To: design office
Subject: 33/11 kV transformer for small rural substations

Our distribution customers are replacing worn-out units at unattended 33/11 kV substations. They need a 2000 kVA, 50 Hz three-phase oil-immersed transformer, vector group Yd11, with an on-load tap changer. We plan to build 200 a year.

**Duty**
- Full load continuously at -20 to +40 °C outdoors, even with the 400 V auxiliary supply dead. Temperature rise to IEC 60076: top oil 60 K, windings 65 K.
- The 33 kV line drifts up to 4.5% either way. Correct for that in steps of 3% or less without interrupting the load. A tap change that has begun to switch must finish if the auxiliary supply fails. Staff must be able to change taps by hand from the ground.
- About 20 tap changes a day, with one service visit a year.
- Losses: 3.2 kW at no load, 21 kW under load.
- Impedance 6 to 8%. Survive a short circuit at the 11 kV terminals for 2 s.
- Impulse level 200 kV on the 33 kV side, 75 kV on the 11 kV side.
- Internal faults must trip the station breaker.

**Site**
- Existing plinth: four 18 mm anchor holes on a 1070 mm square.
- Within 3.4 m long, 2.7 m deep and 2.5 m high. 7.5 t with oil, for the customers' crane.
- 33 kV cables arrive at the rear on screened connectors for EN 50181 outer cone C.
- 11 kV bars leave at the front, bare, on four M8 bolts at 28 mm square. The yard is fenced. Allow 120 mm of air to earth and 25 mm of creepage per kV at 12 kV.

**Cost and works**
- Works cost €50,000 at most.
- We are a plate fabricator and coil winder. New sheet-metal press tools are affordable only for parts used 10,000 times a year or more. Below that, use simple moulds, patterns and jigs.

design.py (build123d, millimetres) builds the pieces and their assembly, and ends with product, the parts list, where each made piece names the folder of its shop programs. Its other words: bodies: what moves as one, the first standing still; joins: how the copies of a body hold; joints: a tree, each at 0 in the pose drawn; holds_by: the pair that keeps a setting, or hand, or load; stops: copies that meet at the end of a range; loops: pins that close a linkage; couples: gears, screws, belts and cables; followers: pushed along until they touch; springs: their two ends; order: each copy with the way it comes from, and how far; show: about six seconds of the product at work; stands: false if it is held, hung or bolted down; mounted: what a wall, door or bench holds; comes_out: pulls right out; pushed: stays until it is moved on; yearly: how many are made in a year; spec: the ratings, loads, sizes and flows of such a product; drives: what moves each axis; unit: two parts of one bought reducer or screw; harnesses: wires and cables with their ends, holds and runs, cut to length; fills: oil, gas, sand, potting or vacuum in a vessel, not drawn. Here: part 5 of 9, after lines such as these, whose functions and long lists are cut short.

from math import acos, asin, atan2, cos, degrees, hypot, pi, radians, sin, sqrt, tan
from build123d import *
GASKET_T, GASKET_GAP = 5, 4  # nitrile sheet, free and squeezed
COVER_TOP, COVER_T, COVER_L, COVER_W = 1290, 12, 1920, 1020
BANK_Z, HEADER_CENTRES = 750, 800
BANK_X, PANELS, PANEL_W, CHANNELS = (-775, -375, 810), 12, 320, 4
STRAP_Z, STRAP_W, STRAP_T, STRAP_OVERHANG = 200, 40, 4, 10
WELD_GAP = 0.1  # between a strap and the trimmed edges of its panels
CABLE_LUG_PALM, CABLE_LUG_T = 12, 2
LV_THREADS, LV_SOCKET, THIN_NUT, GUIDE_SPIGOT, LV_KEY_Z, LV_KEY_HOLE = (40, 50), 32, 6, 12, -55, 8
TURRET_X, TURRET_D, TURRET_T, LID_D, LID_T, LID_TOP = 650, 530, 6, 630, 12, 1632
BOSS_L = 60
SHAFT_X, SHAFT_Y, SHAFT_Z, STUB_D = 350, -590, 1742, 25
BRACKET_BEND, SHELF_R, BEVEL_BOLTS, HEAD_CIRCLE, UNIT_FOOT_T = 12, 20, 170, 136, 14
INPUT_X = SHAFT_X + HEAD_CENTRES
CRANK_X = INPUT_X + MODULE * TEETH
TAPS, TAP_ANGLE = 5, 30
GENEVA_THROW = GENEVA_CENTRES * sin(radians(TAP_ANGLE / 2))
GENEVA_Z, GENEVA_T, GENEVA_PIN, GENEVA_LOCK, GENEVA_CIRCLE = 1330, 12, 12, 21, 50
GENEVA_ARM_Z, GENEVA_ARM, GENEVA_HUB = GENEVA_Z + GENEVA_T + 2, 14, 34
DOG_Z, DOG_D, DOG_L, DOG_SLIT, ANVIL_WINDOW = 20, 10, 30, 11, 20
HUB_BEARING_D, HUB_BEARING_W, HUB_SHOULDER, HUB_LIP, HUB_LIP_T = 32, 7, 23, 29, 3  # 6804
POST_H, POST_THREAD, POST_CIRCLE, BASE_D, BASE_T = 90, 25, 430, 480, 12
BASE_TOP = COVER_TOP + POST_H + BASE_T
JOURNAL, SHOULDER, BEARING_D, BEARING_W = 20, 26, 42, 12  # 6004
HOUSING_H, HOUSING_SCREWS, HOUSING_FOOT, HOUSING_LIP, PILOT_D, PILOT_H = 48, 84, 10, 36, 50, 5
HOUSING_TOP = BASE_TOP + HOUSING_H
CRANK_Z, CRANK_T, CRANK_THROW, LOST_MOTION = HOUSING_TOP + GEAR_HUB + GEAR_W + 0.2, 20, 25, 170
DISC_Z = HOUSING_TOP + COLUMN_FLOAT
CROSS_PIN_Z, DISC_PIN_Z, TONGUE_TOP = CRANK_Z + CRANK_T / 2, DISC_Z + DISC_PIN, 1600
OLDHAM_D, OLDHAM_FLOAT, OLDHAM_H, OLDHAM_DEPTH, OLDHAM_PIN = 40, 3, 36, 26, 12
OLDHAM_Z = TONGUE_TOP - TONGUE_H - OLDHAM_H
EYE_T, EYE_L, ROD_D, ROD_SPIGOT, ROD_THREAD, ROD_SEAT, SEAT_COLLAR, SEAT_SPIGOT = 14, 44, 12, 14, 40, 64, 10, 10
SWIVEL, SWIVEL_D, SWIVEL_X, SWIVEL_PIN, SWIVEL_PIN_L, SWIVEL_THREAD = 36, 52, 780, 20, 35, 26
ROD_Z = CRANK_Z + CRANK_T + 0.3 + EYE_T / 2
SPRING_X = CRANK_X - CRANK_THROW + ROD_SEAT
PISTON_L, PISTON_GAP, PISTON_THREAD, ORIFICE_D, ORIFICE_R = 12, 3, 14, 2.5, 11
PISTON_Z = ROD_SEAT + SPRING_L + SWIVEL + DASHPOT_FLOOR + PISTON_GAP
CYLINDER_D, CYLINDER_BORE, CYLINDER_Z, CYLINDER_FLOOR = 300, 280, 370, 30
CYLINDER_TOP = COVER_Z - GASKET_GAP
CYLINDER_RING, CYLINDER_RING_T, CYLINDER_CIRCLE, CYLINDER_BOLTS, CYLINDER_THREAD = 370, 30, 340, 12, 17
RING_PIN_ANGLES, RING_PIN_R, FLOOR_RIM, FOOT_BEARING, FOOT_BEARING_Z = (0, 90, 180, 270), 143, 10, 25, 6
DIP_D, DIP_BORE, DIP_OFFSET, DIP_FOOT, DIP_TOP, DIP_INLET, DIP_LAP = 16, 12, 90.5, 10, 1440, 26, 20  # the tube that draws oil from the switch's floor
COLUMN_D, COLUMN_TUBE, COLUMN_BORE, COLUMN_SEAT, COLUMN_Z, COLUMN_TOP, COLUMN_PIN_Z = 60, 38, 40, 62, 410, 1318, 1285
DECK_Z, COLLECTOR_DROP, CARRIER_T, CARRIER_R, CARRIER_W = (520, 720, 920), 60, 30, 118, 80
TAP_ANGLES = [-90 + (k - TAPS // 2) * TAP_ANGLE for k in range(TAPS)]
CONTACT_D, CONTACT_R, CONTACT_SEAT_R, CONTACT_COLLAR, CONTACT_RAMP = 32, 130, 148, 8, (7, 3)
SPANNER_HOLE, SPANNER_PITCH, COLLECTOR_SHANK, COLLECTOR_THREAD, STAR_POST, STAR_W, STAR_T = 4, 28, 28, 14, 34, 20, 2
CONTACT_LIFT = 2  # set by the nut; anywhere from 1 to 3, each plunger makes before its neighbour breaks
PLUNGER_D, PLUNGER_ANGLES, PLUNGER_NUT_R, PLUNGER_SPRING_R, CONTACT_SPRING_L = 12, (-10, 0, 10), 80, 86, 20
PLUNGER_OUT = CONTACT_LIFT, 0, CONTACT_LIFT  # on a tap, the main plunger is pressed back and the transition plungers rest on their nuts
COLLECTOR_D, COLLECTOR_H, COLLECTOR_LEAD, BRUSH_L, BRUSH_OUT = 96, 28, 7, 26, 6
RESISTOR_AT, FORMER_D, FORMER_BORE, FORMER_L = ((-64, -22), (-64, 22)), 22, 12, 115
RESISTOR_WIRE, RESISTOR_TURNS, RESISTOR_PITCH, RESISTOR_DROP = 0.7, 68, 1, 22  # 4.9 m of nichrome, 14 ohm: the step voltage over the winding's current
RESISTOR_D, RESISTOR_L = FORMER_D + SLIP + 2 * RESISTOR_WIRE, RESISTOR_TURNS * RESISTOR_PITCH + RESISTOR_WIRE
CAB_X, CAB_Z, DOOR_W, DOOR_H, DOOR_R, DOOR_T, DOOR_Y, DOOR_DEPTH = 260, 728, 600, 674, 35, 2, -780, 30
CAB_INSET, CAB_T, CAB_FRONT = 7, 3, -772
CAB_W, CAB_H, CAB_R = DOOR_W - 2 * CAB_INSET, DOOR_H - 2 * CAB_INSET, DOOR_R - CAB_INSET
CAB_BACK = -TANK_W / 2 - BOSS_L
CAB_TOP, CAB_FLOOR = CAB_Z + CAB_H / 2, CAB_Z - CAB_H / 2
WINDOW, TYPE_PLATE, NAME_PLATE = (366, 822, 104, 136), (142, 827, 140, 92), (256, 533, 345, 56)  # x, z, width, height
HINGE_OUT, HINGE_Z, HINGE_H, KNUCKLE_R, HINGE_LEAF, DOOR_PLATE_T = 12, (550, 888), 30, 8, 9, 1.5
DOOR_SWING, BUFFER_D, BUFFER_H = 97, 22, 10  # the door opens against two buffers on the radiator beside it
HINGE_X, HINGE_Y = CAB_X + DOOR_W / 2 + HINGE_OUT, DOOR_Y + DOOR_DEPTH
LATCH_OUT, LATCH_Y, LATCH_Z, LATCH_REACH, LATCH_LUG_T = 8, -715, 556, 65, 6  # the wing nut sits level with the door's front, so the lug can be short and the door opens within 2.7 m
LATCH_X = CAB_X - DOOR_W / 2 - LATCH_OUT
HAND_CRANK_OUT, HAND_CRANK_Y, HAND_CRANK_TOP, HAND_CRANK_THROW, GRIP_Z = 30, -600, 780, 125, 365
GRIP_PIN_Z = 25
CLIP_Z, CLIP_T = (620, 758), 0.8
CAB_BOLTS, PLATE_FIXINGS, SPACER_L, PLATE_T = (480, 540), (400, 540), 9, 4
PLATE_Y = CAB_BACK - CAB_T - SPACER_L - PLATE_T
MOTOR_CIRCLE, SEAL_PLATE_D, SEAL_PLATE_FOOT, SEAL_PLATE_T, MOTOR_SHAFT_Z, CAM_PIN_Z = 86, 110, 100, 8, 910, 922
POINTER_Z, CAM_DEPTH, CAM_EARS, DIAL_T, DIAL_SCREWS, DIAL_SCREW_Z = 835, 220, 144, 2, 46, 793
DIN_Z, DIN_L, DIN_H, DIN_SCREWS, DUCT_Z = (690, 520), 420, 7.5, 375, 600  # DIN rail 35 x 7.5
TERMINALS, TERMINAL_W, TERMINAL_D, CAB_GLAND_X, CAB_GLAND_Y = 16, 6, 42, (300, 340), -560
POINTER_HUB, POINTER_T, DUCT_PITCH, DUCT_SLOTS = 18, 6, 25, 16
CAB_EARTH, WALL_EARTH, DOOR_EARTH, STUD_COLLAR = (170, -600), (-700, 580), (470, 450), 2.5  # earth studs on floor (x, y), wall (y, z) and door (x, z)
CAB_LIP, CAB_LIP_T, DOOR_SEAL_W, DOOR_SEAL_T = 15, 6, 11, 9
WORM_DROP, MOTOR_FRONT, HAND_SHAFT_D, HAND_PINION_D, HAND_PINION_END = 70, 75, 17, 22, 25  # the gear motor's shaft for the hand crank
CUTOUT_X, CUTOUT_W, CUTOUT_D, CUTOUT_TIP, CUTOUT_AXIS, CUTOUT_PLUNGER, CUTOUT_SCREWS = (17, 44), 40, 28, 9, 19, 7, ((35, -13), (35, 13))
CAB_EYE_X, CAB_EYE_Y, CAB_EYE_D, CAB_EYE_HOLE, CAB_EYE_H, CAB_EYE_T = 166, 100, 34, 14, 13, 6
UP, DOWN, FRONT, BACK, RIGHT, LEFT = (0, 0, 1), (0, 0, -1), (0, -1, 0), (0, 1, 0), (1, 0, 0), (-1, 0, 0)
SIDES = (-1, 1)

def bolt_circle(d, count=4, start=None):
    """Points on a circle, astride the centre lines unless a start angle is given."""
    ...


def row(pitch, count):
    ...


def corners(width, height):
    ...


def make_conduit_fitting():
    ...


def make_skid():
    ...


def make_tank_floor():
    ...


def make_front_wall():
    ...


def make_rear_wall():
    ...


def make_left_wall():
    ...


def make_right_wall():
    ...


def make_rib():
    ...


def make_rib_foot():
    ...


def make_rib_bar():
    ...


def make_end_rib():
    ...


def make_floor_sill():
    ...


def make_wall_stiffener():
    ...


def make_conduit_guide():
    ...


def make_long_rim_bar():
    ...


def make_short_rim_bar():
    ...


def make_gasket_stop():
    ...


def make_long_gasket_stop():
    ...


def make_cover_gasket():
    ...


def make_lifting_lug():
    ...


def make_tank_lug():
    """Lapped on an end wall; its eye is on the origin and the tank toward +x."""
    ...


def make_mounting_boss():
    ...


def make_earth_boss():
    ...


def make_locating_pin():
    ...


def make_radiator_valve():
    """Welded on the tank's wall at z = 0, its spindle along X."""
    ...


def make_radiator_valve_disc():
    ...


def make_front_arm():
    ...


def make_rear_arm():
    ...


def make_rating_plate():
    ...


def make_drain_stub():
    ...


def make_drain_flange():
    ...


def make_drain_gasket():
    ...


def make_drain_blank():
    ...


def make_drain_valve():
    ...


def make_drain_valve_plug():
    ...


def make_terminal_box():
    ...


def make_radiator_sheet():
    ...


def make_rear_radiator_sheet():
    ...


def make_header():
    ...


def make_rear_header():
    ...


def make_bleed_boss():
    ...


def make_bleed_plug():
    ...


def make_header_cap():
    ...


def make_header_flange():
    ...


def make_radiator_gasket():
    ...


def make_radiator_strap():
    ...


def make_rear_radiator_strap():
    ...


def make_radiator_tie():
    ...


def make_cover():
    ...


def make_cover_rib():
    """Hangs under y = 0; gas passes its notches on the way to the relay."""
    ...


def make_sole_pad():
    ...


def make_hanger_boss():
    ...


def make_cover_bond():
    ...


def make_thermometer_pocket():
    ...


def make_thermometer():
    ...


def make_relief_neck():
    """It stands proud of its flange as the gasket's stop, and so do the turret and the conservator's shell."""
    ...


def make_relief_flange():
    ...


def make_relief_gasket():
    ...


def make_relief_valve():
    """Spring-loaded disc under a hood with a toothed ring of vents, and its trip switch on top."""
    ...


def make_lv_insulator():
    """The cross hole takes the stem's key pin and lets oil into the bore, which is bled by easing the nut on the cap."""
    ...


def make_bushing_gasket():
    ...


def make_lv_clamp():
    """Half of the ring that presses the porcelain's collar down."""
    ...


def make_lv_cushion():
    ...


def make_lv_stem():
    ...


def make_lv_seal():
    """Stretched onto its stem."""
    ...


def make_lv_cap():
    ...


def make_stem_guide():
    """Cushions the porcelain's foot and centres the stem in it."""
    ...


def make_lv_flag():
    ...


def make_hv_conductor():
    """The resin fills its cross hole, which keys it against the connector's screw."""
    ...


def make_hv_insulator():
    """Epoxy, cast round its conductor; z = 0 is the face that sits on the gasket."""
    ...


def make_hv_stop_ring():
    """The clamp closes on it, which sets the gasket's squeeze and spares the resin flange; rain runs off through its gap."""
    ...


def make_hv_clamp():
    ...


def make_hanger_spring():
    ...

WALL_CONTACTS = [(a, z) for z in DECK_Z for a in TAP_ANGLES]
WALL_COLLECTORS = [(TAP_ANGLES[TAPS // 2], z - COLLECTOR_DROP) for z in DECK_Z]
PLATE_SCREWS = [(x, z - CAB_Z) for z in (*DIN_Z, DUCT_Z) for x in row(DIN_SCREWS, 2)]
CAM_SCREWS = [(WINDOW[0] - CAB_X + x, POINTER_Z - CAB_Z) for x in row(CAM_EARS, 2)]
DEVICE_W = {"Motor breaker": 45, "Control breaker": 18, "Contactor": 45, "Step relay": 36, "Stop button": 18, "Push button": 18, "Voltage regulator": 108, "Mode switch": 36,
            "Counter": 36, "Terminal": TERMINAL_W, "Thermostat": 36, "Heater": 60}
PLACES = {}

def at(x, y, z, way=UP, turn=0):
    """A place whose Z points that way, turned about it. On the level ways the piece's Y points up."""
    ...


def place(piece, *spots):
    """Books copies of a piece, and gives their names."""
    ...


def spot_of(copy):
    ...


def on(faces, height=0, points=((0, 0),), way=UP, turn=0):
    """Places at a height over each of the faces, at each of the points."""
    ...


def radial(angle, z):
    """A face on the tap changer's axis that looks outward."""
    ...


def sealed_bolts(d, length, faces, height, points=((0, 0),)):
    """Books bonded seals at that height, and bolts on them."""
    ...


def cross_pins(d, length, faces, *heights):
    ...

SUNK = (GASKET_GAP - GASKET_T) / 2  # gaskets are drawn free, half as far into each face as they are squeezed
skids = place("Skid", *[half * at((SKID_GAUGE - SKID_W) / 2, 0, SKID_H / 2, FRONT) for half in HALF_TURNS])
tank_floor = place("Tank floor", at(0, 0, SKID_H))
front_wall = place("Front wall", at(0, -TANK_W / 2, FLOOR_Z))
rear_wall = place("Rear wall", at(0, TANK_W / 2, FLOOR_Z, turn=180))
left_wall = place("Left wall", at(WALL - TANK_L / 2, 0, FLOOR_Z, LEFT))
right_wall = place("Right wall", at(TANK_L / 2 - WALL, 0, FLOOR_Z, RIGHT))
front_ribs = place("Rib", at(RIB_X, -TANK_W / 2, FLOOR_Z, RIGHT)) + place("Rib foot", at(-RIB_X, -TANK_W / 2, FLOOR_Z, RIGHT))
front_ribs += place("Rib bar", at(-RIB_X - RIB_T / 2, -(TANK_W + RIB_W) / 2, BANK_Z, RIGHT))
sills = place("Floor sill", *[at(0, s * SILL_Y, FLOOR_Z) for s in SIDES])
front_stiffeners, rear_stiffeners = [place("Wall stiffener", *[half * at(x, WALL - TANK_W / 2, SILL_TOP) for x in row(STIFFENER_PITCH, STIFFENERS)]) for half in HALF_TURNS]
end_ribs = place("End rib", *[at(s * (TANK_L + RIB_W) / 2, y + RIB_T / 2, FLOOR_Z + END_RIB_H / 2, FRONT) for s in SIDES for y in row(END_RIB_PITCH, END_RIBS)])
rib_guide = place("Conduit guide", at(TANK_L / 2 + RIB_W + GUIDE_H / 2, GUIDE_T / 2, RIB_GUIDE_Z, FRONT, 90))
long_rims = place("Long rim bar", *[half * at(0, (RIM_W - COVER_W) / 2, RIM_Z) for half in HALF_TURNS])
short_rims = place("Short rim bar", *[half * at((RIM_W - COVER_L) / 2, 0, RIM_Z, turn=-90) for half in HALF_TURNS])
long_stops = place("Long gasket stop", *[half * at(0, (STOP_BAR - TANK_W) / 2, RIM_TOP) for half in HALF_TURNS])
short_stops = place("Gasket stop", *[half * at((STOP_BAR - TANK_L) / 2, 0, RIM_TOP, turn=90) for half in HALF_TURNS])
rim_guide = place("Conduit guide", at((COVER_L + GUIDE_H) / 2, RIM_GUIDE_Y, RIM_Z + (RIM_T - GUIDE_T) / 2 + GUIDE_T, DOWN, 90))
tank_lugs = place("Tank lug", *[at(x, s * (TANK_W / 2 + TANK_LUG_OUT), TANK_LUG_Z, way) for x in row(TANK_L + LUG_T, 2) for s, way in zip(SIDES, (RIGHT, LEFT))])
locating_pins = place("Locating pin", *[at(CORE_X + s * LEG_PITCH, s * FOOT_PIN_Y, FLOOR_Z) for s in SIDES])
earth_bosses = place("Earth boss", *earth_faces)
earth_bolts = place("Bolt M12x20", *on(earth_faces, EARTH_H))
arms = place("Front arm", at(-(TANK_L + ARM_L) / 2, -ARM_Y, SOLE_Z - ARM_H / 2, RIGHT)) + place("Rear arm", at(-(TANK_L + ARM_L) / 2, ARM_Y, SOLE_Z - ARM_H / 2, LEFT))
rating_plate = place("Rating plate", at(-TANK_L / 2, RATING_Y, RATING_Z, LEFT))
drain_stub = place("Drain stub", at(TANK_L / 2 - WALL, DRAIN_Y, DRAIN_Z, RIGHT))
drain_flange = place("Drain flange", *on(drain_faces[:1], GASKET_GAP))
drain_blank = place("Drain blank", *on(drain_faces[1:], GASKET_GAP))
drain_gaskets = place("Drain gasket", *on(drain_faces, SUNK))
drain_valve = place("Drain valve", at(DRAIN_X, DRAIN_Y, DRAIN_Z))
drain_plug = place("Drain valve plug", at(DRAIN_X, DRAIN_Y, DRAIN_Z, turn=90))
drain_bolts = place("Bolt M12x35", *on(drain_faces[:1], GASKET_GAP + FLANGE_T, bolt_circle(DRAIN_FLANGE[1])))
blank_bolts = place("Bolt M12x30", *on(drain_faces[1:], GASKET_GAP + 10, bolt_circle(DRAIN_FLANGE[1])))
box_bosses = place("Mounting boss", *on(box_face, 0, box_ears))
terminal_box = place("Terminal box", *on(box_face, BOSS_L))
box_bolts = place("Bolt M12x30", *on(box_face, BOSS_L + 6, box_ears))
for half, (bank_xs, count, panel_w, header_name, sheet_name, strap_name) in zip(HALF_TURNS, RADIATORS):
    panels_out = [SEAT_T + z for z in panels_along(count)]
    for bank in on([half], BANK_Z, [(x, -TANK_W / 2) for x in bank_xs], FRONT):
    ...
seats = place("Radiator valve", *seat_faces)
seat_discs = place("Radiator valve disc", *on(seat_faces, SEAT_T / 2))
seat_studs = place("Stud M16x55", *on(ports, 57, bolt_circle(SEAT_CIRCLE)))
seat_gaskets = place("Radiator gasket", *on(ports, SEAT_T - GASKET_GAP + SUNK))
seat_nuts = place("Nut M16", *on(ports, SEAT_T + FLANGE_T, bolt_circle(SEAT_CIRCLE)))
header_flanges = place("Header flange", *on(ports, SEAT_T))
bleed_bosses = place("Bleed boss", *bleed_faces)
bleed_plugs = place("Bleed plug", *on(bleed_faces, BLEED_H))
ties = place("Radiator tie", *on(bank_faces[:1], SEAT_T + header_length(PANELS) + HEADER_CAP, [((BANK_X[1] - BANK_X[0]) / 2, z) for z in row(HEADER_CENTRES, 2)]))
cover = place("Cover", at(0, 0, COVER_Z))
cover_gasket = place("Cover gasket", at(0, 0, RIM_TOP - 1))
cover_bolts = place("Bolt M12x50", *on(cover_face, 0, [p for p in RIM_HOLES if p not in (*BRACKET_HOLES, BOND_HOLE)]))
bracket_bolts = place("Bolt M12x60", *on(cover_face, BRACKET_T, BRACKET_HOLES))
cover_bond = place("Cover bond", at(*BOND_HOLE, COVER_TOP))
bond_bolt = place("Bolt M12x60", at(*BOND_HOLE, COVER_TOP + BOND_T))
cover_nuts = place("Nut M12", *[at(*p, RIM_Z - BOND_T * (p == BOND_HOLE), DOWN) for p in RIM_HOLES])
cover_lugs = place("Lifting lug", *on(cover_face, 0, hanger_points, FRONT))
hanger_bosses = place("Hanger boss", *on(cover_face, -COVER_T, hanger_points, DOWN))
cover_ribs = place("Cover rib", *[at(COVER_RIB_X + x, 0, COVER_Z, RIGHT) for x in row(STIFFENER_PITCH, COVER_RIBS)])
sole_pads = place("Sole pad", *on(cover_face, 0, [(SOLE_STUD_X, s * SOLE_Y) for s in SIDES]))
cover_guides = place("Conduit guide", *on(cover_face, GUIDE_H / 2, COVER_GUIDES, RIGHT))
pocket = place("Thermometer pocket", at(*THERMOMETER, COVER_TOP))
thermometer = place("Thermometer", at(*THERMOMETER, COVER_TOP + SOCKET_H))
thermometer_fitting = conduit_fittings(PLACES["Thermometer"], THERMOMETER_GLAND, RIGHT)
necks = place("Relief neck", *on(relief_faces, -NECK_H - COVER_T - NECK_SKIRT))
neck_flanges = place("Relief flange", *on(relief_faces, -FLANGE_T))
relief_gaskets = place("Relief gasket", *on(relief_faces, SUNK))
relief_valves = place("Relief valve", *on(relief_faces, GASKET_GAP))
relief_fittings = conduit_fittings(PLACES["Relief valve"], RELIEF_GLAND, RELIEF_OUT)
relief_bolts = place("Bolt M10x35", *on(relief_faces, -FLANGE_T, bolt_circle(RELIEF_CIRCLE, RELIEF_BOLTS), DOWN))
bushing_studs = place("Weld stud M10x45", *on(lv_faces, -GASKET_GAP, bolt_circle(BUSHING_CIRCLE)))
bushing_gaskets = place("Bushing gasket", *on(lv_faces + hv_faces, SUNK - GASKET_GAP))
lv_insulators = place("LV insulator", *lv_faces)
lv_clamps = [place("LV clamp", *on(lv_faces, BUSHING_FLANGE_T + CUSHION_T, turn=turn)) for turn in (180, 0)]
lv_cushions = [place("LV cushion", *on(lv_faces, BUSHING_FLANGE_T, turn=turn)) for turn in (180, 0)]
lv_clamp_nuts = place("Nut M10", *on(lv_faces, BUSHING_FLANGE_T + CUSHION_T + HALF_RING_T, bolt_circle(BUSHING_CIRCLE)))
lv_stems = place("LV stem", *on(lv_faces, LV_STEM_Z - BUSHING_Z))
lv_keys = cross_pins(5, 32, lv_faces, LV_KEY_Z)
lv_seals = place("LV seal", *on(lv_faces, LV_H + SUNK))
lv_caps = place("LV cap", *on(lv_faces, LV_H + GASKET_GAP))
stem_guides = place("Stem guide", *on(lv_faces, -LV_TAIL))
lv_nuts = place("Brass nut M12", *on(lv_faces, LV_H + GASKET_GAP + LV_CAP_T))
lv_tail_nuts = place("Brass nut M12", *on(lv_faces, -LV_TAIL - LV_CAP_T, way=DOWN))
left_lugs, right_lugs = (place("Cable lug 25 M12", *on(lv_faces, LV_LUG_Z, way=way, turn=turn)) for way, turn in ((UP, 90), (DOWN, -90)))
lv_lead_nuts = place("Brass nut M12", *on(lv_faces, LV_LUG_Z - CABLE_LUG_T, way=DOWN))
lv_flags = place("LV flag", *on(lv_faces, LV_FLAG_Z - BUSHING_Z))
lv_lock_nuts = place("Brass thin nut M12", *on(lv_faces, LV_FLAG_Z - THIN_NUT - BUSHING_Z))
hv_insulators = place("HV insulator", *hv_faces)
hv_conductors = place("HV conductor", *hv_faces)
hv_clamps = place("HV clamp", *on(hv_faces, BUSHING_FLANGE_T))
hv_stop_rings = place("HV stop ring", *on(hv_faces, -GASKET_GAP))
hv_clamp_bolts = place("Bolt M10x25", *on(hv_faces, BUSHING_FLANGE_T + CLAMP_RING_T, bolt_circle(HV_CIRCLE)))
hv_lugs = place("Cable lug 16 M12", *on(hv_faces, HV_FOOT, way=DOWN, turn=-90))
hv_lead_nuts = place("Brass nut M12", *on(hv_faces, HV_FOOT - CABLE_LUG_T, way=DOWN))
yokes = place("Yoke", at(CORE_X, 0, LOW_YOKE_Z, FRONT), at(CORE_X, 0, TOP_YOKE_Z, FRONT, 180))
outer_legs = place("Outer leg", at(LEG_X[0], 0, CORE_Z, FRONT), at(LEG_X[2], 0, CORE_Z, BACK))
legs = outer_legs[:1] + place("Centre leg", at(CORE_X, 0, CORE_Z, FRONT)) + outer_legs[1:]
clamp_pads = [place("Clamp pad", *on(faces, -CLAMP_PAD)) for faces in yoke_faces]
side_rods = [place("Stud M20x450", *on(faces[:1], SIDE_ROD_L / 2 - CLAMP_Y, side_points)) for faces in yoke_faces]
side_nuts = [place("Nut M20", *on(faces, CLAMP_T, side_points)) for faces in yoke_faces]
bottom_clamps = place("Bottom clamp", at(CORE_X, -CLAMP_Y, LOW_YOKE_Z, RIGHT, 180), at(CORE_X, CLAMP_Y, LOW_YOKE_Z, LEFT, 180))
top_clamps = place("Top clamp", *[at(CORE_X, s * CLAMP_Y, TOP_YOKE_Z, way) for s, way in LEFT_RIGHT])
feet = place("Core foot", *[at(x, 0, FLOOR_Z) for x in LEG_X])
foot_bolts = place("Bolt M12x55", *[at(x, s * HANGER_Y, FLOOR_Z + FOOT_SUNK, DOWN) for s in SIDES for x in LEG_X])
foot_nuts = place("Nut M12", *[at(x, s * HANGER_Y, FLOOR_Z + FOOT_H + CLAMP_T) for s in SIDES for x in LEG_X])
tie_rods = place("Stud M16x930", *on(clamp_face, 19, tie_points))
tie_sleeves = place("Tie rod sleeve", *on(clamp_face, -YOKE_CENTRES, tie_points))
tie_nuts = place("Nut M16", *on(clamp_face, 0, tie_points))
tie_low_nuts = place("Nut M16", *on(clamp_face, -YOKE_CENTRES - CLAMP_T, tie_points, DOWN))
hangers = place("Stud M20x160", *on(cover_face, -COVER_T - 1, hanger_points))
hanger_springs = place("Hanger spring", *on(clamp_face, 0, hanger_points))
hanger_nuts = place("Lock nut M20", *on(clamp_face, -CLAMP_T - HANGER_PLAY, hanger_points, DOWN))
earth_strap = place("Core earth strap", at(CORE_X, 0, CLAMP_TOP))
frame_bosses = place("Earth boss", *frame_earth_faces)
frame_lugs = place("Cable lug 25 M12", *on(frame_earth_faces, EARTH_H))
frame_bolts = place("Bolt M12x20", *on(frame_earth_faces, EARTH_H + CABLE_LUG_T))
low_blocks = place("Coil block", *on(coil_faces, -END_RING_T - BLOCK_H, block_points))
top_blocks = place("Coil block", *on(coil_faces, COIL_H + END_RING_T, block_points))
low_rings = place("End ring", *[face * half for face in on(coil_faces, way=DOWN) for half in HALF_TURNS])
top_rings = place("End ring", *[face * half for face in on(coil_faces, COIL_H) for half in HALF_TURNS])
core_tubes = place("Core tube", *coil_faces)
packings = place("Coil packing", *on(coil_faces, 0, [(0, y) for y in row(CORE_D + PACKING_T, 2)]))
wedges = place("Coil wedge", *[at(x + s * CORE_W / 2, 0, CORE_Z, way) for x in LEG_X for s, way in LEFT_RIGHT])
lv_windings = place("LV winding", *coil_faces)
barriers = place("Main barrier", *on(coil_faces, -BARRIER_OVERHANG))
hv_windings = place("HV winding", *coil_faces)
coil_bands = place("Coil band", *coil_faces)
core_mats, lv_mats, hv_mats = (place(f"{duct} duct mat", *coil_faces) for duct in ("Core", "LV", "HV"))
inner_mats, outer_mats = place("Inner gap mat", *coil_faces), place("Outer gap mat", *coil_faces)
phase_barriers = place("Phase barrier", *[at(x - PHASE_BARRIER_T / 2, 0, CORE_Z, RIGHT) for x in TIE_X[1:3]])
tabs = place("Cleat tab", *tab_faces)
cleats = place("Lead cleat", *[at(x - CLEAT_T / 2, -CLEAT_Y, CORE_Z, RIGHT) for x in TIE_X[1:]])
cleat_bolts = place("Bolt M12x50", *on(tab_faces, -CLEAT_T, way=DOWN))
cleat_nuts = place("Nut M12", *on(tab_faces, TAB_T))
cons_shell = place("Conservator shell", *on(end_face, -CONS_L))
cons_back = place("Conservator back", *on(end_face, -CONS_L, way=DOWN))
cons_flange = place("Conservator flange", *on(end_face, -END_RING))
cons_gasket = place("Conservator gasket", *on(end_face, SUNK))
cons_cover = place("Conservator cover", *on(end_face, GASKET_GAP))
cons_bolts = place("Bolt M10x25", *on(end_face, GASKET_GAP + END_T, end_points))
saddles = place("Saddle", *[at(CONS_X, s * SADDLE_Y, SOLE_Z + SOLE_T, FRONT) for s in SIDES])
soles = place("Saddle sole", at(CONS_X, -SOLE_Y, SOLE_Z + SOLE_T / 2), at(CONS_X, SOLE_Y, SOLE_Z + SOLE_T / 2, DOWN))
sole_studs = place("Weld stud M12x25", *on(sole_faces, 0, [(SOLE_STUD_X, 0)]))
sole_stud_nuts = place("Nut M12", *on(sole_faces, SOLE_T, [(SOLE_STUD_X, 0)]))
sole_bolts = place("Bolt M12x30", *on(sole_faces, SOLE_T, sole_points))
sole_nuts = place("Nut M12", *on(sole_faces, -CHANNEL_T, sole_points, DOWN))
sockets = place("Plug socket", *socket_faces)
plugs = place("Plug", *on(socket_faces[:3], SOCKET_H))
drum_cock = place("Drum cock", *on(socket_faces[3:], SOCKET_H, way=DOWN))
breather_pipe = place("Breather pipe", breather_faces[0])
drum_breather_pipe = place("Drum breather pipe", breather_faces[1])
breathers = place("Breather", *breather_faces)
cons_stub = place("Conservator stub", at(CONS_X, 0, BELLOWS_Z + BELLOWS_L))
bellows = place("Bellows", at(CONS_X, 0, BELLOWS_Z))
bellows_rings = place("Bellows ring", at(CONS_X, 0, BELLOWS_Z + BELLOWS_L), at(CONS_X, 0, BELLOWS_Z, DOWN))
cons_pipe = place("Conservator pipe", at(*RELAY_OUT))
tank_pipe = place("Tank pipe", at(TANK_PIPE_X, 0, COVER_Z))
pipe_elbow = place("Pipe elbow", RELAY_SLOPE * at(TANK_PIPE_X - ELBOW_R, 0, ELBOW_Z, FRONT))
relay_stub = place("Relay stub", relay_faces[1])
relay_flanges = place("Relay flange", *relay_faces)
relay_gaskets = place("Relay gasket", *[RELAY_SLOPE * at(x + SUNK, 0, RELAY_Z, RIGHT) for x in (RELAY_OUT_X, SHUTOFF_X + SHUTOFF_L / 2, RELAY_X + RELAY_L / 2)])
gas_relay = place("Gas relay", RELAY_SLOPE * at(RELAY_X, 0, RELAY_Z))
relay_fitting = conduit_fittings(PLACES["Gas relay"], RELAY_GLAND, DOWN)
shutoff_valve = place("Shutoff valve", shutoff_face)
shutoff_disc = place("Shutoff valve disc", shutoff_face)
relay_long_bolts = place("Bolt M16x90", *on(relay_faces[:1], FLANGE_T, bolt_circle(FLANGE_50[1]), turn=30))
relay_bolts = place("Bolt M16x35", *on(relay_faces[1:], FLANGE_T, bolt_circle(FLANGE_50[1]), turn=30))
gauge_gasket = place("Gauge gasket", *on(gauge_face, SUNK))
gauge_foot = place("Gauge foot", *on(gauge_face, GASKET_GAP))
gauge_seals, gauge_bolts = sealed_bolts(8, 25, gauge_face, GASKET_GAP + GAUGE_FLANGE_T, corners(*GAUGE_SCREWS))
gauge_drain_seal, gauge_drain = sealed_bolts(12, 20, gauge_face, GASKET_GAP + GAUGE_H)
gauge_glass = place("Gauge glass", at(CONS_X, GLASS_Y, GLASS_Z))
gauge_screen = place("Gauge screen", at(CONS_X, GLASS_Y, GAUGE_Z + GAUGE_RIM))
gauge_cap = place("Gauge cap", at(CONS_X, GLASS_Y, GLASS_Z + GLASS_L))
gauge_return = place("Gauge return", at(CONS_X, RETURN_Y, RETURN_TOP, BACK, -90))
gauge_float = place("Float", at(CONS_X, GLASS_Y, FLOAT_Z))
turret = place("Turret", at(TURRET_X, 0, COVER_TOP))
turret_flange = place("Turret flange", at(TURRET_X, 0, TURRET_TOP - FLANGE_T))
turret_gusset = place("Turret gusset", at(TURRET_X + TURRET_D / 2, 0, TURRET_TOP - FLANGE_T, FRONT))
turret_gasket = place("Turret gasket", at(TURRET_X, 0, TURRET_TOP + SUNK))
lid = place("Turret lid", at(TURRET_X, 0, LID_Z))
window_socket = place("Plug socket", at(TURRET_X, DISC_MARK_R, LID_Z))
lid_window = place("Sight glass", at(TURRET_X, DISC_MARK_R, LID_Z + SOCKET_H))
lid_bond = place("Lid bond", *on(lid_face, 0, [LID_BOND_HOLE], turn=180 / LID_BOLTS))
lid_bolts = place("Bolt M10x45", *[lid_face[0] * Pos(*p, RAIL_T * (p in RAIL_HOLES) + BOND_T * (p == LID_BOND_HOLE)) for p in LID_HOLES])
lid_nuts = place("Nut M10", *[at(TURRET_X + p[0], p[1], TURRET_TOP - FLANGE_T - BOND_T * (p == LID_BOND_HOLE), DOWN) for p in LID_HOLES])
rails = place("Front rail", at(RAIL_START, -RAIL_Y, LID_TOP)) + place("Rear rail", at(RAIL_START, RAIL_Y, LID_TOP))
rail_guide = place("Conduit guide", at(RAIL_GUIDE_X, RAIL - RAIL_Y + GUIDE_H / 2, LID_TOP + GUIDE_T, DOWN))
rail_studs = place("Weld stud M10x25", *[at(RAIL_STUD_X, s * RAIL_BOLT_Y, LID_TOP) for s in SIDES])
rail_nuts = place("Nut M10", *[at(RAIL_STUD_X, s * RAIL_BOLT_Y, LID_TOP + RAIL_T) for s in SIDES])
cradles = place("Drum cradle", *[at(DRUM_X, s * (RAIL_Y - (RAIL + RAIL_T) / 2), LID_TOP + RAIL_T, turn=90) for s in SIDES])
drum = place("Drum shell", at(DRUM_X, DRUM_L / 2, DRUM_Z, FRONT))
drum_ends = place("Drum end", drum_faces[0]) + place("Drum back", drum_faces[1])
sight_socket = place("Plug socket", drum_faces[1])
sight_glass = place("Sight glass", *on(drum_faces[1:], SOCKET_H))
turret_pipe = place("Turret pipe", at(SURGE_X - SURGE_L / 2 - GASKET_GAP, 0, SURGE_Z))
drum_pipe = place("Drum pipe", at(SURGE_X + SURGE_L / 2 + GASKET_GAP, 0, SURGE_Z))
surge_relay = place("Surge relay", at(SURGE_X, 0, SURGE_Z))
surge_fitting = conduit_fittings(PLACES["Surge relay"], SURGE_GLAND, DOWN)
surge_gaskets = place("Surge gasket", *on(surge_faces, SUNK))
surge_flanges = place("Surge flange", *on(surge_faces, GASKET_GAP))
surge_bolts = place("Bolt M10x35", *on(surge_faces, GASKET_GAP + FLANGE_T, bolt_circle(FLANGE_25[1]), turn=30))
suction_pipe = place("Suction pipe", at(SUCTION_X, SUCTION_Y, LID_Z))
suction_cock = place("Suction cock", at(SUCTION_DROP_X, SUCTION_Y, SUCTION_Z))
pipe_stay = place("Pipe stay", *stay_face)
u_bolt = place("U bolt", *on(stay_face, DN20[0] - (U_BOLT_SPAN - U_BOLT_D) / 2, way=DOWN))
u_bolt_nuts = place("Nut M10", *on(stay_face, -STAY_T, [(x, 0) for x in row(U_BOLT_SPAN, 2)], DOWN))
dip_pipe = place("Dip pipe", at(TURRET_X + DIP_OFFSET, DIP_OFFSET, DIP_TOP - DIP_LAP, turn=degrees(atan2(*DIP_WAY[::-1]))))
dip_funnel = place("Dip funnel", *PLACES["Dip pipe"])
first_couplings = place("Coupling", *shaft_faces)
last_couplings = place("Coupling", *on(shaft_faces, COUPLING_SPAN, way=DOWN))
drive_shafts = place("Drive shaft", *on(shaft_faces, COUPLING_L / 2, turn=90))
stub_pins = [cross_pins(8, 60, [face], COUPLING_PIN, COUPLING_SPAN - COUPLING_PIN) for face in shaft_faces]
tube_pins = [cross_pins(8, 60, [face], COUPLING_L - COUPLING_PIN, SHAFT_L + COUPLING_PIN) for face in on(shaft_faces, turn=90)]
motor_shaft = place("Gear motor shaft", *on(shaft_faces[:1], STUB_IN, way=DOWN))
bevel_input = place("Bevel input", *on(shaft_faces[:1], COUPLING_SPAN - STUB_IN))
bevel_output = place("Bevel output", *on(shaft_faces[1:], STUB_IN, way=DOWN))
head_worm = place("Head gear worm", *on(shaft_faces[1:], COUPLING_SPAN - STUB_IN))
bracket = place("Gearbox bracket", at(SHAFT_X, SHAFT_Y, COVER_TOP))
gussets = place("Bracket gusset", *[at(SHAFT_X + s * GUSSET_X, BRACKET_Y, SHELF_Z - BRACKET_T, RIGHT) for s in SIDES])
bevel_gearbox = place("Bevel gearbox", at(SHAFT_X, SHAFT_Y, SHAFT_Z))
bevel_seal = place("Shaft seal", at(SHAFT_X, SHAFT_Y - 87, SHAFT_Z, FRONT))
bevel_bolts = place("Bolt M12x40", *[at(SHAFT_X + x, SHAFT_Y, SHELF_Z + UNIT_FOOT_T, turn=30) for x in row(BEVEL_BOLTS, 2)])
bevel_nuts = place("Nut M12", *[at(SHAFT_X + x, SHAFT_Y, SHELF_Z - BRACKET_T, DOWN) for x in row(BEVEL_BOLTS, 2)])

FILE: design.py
head_gear = place("Head gear", at(INPUT_X, 0, SHAFT_Z))
head_wheel = place("Head gear wheel", at(INPUT_X, 0, SHAFT_Z))
head_gasket = place("Head gasket", at(INPUT_X, 0, LID_TOP + SUNK))
head_seals, head_bolts = sealed_bolts(10, 30, [at(INPUT_X, 0, LID_TOP)], GASKET_GAP + UNIT_FOOT_T, bolt_circle(HEAD_CIRCLE))

# ---- Spring drive: input, crank and column in turn
axis_faces = [at(x, 0, 0) for x in (INPUT_X, CRANK_X, TURRET_X)]
switch_axis = axis_faces[2:]
posts = place("Base post", *on(switch_axis, COVER_TOP, bolt_circle(POST_CIRCLE)))
base_plate = place("Base plate", *on(switch_axis, BASE_TOP - BASE_T))
base_bolts = place("Bolt M10x30", *on(switch_axis, BASE_TOP, bolt_circle(POST_CIRCLE)))
housings = place("Bearing housing", *on(axis_faces, BASE_TOP))
housing_screws = place("Screw M8x20", *on(axis_faces, BASE_TOP + HOUSING_FOOT, [(0, y) for y in row(HOUSING_SCREWS, 2)]))
outer_rings = [place("Bearing outer", *on(axis_faces, z)) for z in (BASE_TOP, HOUSING_TOP - BEARING_W)]
inner_rings = [place("Bearing inner", *on(axis_faces, z)) for z in (BASE_TOP, HOUSING_TOP - BEARING_W)]
bearing_spacers = place("Bearing spacer", *on(axis_faces, BASE_TOP + BEARING_W))
column_spacer = place("Column spacer", *on(switch_axis, BASE_TOP + BEARING_W))
input_shaft = place("Input shaft", at(INPUT_X, 0, BASE_TOP))
floating_coupling = place("Floating coupling", at(INPUT_X, 0, OLDHAM_Z))
floating_pin = cross_pins(8, OLDHAM_D, axis_faces[:1], OLDHAM_Z + OLDHAM_PIN)
crank_shaft = place("Crank shaft", at(CRANK_X, 0, BASE_TOP))
column_shaft = place("Column shaft", at(TURRET_X, 0, BASE_TOP))
input_gear = place("Input gear", at(INPUT_X, 0, HOUSING_TOP))
driver_gear = place("Driver gear", at(CRANK_X, 0, HOUSING_TOP))
position_disc = place("Position disc", at(TURRET_X, 0, DISC_Z))
crank = place("Spring crank", at(CRANK_X, 0, CRANK_Z))
hub_pins = cross_pins(6, 40, axis_faces[:2], CROSS_PIN_Z) + cross_pins(6, 40, switch_axis, DISC_PIN_Z)
crank_pin = place("Crank pin", at(CRANK_X - CRANK_THROW, 0, CRANK_Z))
rod_face = [at(CRANK_X - CRANK_THROW, 0, ROD_Z, RIGHT)]
rod_eye = place("Rod eye", *rod_face)
spring_rod = place("Spring rod", *rod_face)
spring_seat = place("Spring seat", *rod_face)
seat_lock_nut = place("Thin nut M12", *on(rod_face, ROD_SEAT - SEAT_COLLAR - THIN_NUT))
drive_springs = place("Inner spring", at(SPRING_X, 0, ROD_Z, RIGHT)) + place("Outer spring", at(SPRING_X, 0, ROD_Z, RIGHT))

swivel = place("Swivel", at(SWIVEL_X, 0, ROD_Z))
dashpot = place("Dashpot", at(SWIVEL_X + SWIVEL / 2, 0, ROD_Z, RIGHT))
piston = place("Dashpot piston", *on(rod_face, PISTON_Z))
piston_nut = place("Lock nut M8", *on(rod_face, PISTON_Z + PISTON_L))
swivel_post = place("Swivel post", at(SWIVEL_X, 0, BASE_TOP))
swivel_nut = place("Nut M20", at(SWIVEL_X, 0, BASE_TOP - BASE_T, DOWN))
geneva_crank = place("Geneva crank", at(CRANK_X, 0, GENEVA_ARM_Z))
hub_seats = [at(CRANK_X, 0, GENEVA_ARM_Z + z) for z in (0, GENEVA_HUB - HUB_BEARING_W)]
hub_outers, hub_inners = place("Hub bearing outer", *hub_seats), place("Hub bearing inner", *hub_seats)
geneva_dog = place("Pin 10x30", at(CRANK_X + GENEVA_LOCK, 0, GENEVA_ARM_Z + DOG_Z, LEFT))
geneva_pin = place("Pin 12x28", at(CRANK_X - GENEVA_THROW, 0, GENEVA_Z))
geneva_wheel = place("Geneva wheel", *on(switch_axis, GENEVA_Z))
geneva_screws = place("Screw M8x20", *on(switch_axis, GENEVA_Z + GENEVA_T, bolt_circle(GENEVA_CIRCLE)))

# ---- Selector switch
cylinder = place("Switch cylinder", *on(switch_axis, CYLINDER_Z))
cylinder_floor = place("Cylinder floor", *on(switch_axis, CYLINDER_Z))
cylinder_ring = place("Cylinder ring", *on(switch_axis, CYLINDER_TOP - CYLINDER_RING_T))
cylinder_gasket = place("Cylinder gasket", *on(switch_axis, CYLINDER_TOP + SUNK))
cylinder_bolts = place("Bolt M10x30", *on(switch_axis, COVER_TOP, bolt_circle(CYLINDER_CIRCLE, CYLINDER_BOLTS)))
ring_pins = place("Pin 8x40", *on([radial(angle, CYLINDER_TOP - CYLINDER_RING_T / 2) for angle in RING_PIN_ANGLES], RING_PIN_R + 1))
dip_tube = place("Dip tube", *on(switch_axis, CYLINDER_Z + DIP_FOOT, [(DIP_OFFSET, DIP_OFFSET)]))
dip_seal = place("Dip seal", *on(switch_axis, BASE_TOP, [(DIP_OFFSET, DIP_OFFSET)]))
column = place("Contact column", *on(switch_axis, COLUMN_Z))
column_journal = place("Column journal", *on(switch_axis, COLUMN_Z))
column_pin = cross_pins(8, 60, switch_axis, COLUMN_PIN_Z)
MIDDLE_TAP = TAP_ANGLES[TAPS // 2]
decks = [at(TURRET_X, 0, z, turn=MIDDLE_TAP) for z in DECK_Z]
carriers = place("Contact carrier", *decks)
carrier_pins = cross_pins(8, CARRIER_W, decks, 0)
formers = place("Resistor former", *on(decks, CARRIER_T / 2 - FORMER_L, RESISTOR_AT))
resistors = place("Resistor", *on(decks, -RESISTOR_DROP - RESISTOR_L, RESISTOR_AT))
collector_rings = place("Collector ring", *on(decks, -COLLECTOR_DROP - COLLECTOR_H / 2))
plunger_faces = [radial(MIDDLE_TAP + a, z) * at(0, 0, out) for z in DECK_Z for a, out in zip(PLUNGER_ANGLES, PLUNGER_OUT)]
plungers = place("Contact plunger", *on(plunger_faces, PLUNGER_SPRING_R + CONTACT_SPRING_L))
plunger_springs = place("Contact spring", *on(plunger_faces, PLUNGER_SPRING_R))
plunger_nuts = place("Lock nut M6", *on(plunger_faces, PLUNGER_NUT_R - CONTACT_LIFT, way=DOWN))
arcing_tips = place("Arcing tip", *on(plunger_faces, CONTACT_R))
contact_faces, collector_faces = [radial(*c) for c in WALL_CONTACTS], [radial(*c) for c in WALL_COLLECTORS]
fixed_contacts = place("Fixed contact", *on(contact_faces, CONTACT_SEAT_R))
arcing_faces = place("Arcing face", *on(contact_faces, CONTACT_R))
collector_studs = place("Collector stud", *on(collector_faces, CONTACT_SEAT_R))
brushes = place("Collector brush", *on(collector_faces, COLLECTOR_D / 2))
brush_springs = place("Contact spring", *on(collector_faces, COLLECTOR_D / 2 + BRUSH_L))
tap_lugs = place("Cable lug 16 M10", *on(contact_faces, CONTACT_SEAT_R + CONTACT_COLLAR))
star_bar = place("Star bar", *on(collector_faces[1:2], CONTACT_SEAT_R + CONTACT_COLLAR + STAR_POST))
terminal_nuts = place("Brass nut M10", *on(contact_faces + on(collector_faces, STAR_POST + STAR_T - CABLE_LUG_T), CONTACT_SEAT_R + CONTACT_COLLAR + CABLE_LUG_T))

# ---- Drive cabinet
cabinet_face, plate_face, door_face = ([at(CAB_X, y, CAB_Z, FRONT)] for y in (CAB_BACK, PLATE_Y, DOOR_Y))
cabinet_bosses = place("Mounting boss", *on(cabinet_face, -BOSS_L, corners(*CAB_BOLTS)))
cabinet_back = place("Cabinet back", *cabinet_face)
wrapper = place("Cabinet wrapper", *on(cabinet_face, CAB_T))
cabinet_lip = place("Cabinet lip", *on(cabinet_face, CAB_BACK - CAB_FRONT - CAB_LIP_T))
cabinet_eyes = place("Cabinet eye", *[at(CAB_X + s * CAB_EYE_X, (CAB_BACK + CAB_FRONT) / 2 - s * CAB_EYE_Y, CAB_TOP, FRONT) for s in SIDES])
stud_faces = [at(*CAB_EARTH, CAB_FLOOR + CAB_T), at(CAB_X + CAB_W / 2 - CAB_T, *WALL_EARTH, LEFT), at(DOOR_EARTH[0], DOOR_Y + DOOR_T, DOOR_EARTH[1], BACK)]
earth_studs = place("Weld stud M6x16", *stud_faces)
earth_washers = place("Lock washer", *on(stud_faces, STUD_COLLAR + 1))
earth_nuts = place("Brass nut M6", *on(stud_faces, STUD_COLLAR + 1.7))
floor_earth, wall_earth, door_earth = map(list, zip(earth_studs, earth_washers, earth_nuts))
spacers = place("Plate spacer", *on(cabinet_face, CAB_T, corners(*PLATE_FIXINGS)))
mounting_plate = place("Mounting plate", *on(plate_face, -PLATE_T))
plate_screws = place("Screw M8x12", *on(plate_face, 0, corners(*PLATE_FIXINGS)))
cabinet_seals, cabinet_bolts = sealed_bolts(12, 30, cabinet_face, CAB_T, corners(*CAB_BOLTS))
glands = place("Gland", *[at(x, CAB_GLAND_Y, CAB_FLOOR, DOWN) for x in CAB_GLAND_X])
gland_nuts = place("Gland nut", *[at(x, CAB_GLAND_Y, CAB_FLOOR + CAB_T) for x in CAB_GLAND_X])
door_panel = place("Door panel", *on(door_face, -DOOR_T))
door_skirt = place("Door skirt", *on(door_face, -DOOR_DEPTH))
door_seal = place("Door seal", *on(door_face, -DOOR_T, way=DOWN))
pane = place("Window pane", at(WINDOW[0], DOOR_Y + DOOR_T, WINDOW[1], BACK))
door_plates = place("Type plate", at(TYPE_PLATE[0], DOOR_Y, TYPE_PLATE[1], FRONT)) + place("Name plate", at(NAME_PLATE[0], DOOR_Y, NAME_PLATE[1], FRONT))
hinge_faces = [at(HINGE_X, HINGE_Y, z) for z in HINGE_Z]
cabinet_hinges = place("Cabinet hinge", *hinge_faces)
door_hinges = place("Door hinge", *hinge_faces)
hinge_pins = place("Pin 8x60", *on(hinge_faces, -HINGE_H))
BUFFER_X, DOOR_PAST = BANK_X[-1] - PANEL_W / 2 - WELD_GAP - STRAP_T, radians(DOOR_SWING - 90)
buffer_reaches = [((BUFFER_X - BUFFER_H - HINGE_X) * cos(DOOR_PAST) - DOOR_DEPTH - proud) / sin(DOOR_PAST) for proud in (DOOR_PLATE_T, 0)]
buffers = place("Door buffer", *[at(BUFFER_X, HINGE_Y - reach + BUFFER_D / 2, BANK_Z + s * STRAP_Z, LEFT) for s, reach in zip(SIDES, buffer_reaches)])
clevis = place("Latch clevis", at(LATCH_X, LATCH_Y, LATCH_Z))
swing_bolt = place("Swing bolt", at(LATCH_X, LATCH_Y, LATCH_Z, FRONT))
latch_pin = place("Pin 6x20", at(LATCH_X, LATCH_Y, LATCH_Z - 10))
latch_lug = place("Latch lug", at(LATCH_X, LATCH_Y - LATCH_REACH + LATCH_LUG_T, LATCH_Z, FRONT))
wing_nut = place("Wing nut", at(LATCH_X, LATCH_Y - LATCH_REACH, LATCH_Z, FRONT))
HAND_CRANK_X = CAB_X + CAB_W / 2 + HAND_CRANK_OUT
hand_crank = place("Hand crank", at(HAND_CRANK_X, HAND_CRANK_Y, HAND_CRANK_TOP))
crank_socket = place("Crank socket", at(HAND_CRANK_X, HAND_CRANK_Y, HAND_CRANK_TOP))
crank_grip = place("Crank grip", at(HAND_CRANK_X, HAND_CRANK_Y - HAND_CRANK_THROW, GRIP_Z, turn=90))
grip_pin = place("Spring pin", *on(PLACES["Crank grip"], GRIP_PIN_Z, [(0, 12)], FRONT))
clip_faces = [at(CAB_X + CAB_W / 2, HAND_CRANK_Y, z, RIGHT) for z in CLIP_Z]
clips = place("Crank clip", *clip_faces)
clip_screws = place("Screw M5x8", *on(clip_faces, CLIP_T))
roof_face = [at(SHAFT_X, SHAFT_Y, CAB_TOP)]
gear_motor = place("Gear motor", *on(roof_face, -CAB_T))
seal_plate = place("Seal plate", *roof_face)
roof_seal = place("Shaft seal", *on(roof_face, 23))
roof_gasket = place("Roof gasket", *on(roof_face, SUNK))
motor_seals, motor_bolts = sealed_bolts(8, 25, roof_face, SEAL_PLATE_T, bolt_circle(MOTOR_CIRCLE))
square_face = [at(SHAFT_X, SHAFT_Y - MOTOR_FRONT, CAB_TOP - CAB_T - WORM_DROP, FRONT)]
hand_shaft = place("Hand shaft", *on(square_face, -MOTOR_FRONT))
cutout = place("Crank cutout", *square_face)
cutout_plunger = place("Cutout plunger", *on(square_face, CUTOUT_AXIS, way=RIGHT))
cutout_screws = place("Screw M5x35", *on(square_face, CUTOUT_D, CUTOUT_SCREWS))
cam_face = [at(WINDOW[0], PLATE_Y, POINTER_Z, FRONT)]
cam_switch = place("Cam switch", *cam_face)
cam_output = place("Cam switch output", *cam_face)
cam_input = place("Cam switch input", at(SHAFT_X, SHAFT_Y, POINTER_Z))
cam_pin = place("Spring pin", at(SHAFT_X, SHAFT_Y + 12, CAM_PIN_Z, FRONT))
cam_screws = place("Screw M5x10", *on(plate_face, 5, CAM_SCREWS))
dial = place("Dial", *on(cam_face, CAM_DEPTH))
dial_screws = place("Screw M5x8", *on(cam_face, CAM_DEPTH + DIAL_T, [(x, DIAL_SCREW_Z - POINTER_Z) for x in row(DIAL_SCREWS, 2)]))
pointer = place("Pointer", *on(cam_face, CAM_DEPTH + DIAL_T + 2))
pointer_screw = place("Set screw", *on(cam_face, CAM_DEPTH + DIAL_T + 2 + POINTER_T / 2, [(0, -POINTER_HUB / 2)], FRONT))
din_rails = place("DIN rail", *[at(CAB_X, PLATE_Y, z, FRONT) for z in DIN_Z])
duct = place("Wire duct", at(CAB_X, PLATE_Y, DUCT_Z, FRONT))
duct_lid = place("Duct lid", at(CAB_X, PLATE_Y - 40, DUCT_Z, FRONT))
rail_screws = place("Screw M5x8", *on(plate_face, 1, PLATE_SCREWS))


def fill_rail(z, x, *devices):
    """Books devices side by side on a rail, from x to the right."""
    names = []
    for device in devices:
        names += place(device, at(x + DEVICE_W[device] / 2, PLATE_Y - DIN_H, z, FRONT))
        x += DEVICE_W[device]
    return names


RAIL_LEFT = CAB_X - DIN_L / 2 + 30
controls = fill_rail(DIN_Z[0], RAIL_LEFT, "Motor breaker", "Control breaker", "Contactor", "Contactor", "Step relay", "Stop button", "Push button", "Push button", "Voltage regulator", "Mode switch")
terminals = fill_rail(DIN_Z[1], RAIL_LEFT, *["Terminal"] * TERMINALS, "Thermostat") + fill_rail(DIN_Z[1], CAB_X + 70, "Heater") + fill_rail(DIN_Z[1], CAB_X + 170, "Counter")
button_caps = {button: place(button.rpartition("-")[0] + " cap", spot_of(button)) for button in controls if "button" in button}


def copies_of(name, piece):
    return [spot * piece for spot in PLACES[name]]


if __name__ == "__main__":
    assembly = Compound(children=[
        *copies_of("Skid", make_skid()),  # Skid
        *copies_of("Tank floor", make_tank_floor()),  # Tank floor

        *copies_of("Front wall", make_front_wall()),  # Front wall
        *copies_of("Rear wall", make_rear_wall()),  # Rear wall
        *copies_of("Left wall", make_left_wall()),  # Left wall
        *copies_of("Right wall", make_right_wall()),  # Right wall
        *copies_of("Rib", make_rib()),  # Rib
        *copies_of("Rib foot", make_rib_foot()),  # Rib foot
        *copies_of("Rib bar", make_rib_bar()),  # Rib bar
        *copies_of("Wall stiffener", make_wall_stiffener()),  # Wall stiffener
        *copies_of("Floor sill", make_floor_sill()),  # Floor sill
        *copies_of("End rib", make_end_rib()),  # End rib
        *copies_of("Conduit guide", make_conduit_guide()),  # Conduit guide
        *copies_of("Long rim bar", make_long_rim_bar()),  # Long rim bar
        *copies_of("Short rim bar", make_short_rim_bar()),  # Short rim bar
        *copies_of("Gasket stop", make_gasket_stop()),  # Gasket stop
        *copies_of("Long gasket stop", make_long_gasket_stop()),  # Long gasket stop
        *copies_of("Lifting lug", make_lifting_lug()),  # Lifting lug
        *copies_of("Tank lug", make_tank_lug()),  # Tank lug
        *copies_of("Locating pin", make_locating_pin()),  # Locating pin
        *copies_of("Earth boss", make_earth_boss()),  # Earth boss
        *copies_of("Front arm", make_front_arm()),  # Front arm
        *copies_of("Rear arm", make_rear_arm()),  # Rear arm
        *copies_of("Rating plate", make_rating_plate()),  # Rating plate
        *copies_of("Drain stub", make_drain_stub()),  # Drain stub
        *copies_of("Drain flange", make_drain_flange()),  # Drain flange
        *copies_of("Drain blank", make_drain_blank()),  # Drain blank
        *copies_of("Drain gasket", make_drain_gasket()),  # Drain gasket
        *copies_of("Drain valve", make_drain_valve()),  # Drain valve
        *copies_of("Drain valve plug", make_drain_valve_plug()),  # Drain valve plug
        *copies_of("Mounting boss", make_mounting_boss()),  # Mounting boss
        *copies_of("Terminal box", make_terminal_box()),  # Terminal box
        *copies_of("Radiator valve", make_radiator_valve()),  # Radiator valve
        *copies_of("Radiator valve disc", make_radiator_valve_disc()),  # Radiator valve disc
        *copies_of("Radiator gasket", make_radiator_gasket()),  # Radiator gasket
        *copies_of("Header flange", make_header_flange()),  # Header flange
        *copies_of("Header", make_header()),  # Header
        *copies_of("Rear header", make_rear_header()),  # Rear header
        *copies_of("Bleed boss", make_bleed_boss()),  # Bleed boss
        *copies_of("Bleed plug", make_bleed_plug()),  # Bleed plug
        *copies_of("Header cap", make_header_cap()),  # Header cap
        *copies_of("Radiator sheet", make_radiator_sheet()),  # Radiator sheet
        *copies_of("Rear radiator sheet", make_rear_radiator_sheet()),  # Rear radiator sheet
        *copies_of("Radiator strap", make_radiator_strap()),  # Radiator strap
        *copies_of("Rear radiator strap", make_rear_radiator_strap()),  # Rear radiator strap
        *copies_of("Radiator tie", make_radiator_tie()),  # Radiator tie
        *copies_of("Cover", make_cover()),  # Cover
        *copies_of("Cover rib", make_cover_rib()),  # Cover rib
        *copies_of("Cover gasket", make_cover_gasket()),  # Cover gasket
        *copies_of("Cover bond", make_cover_bond()),  # Cover bond
        *copies_of("Hanger boss", make_hanger_boss()),  # Hanger boss
        *copies_of("Hanger spring", make_hanger_spring()),  # Hanger spring
        *copies_of("Sole pad", make_sole_pad()),  # Sole pad
        *copies_of("Thermometer pocket", make_thermometer_pocket()),  # Thermometer pocket
        *copies_of("Thermometer", make_thermometer()),  # Thermometer
        *copies_of("Relief neck", make_relief_neck()),  # Relief neck
        *copies_of("Relief flange", make_relief_flange()),  # Relief flange
        *copies_of("Relief gasket", make_relief_gasket()),  # Relief gasket
        *copies_of("Relief valve", make_relief_valve()),  # Relief valve
        *copies_of("Conduit fitting", make_conduit_fitting()),  # Conduit fitting
        *copies_of("Bushing gasket", make_bushing_gasket()),  # Bushing gasket
        *copies_of("HV insulator", make_hv_insulator()),  # HV insulator
        *copies_of("HV conductor", make_hv_conductor()),  # HV conductor
        *copies_of("HV clamp", make_hv_clamp()),  # HV clamp
        *copies_of("HV stop ring", make_hv_stop_ring()),  # HV stop ring
        *copies_of("LV insulator", make_lv_insulator()),  # LV insulator
        *copies_of("LV clamp", make_lv_clamp()),  # LV clamp
        *copies_of("LV cushion", make_lv_cushion()),  # LV cushion
        *copies_of("LV stem", make_lv_stem()),  # LV stem
        *copies_of("LV seal", make_lv_seal()),  # LV seal
        *copies_of("LV cap", make_lv_cap()),  # LV cap
        *copies_of("Stem guide", make_stem_guide()),  # Stem guide
        *copies_of("LV flag", make_lv_flag()),  # LV flag
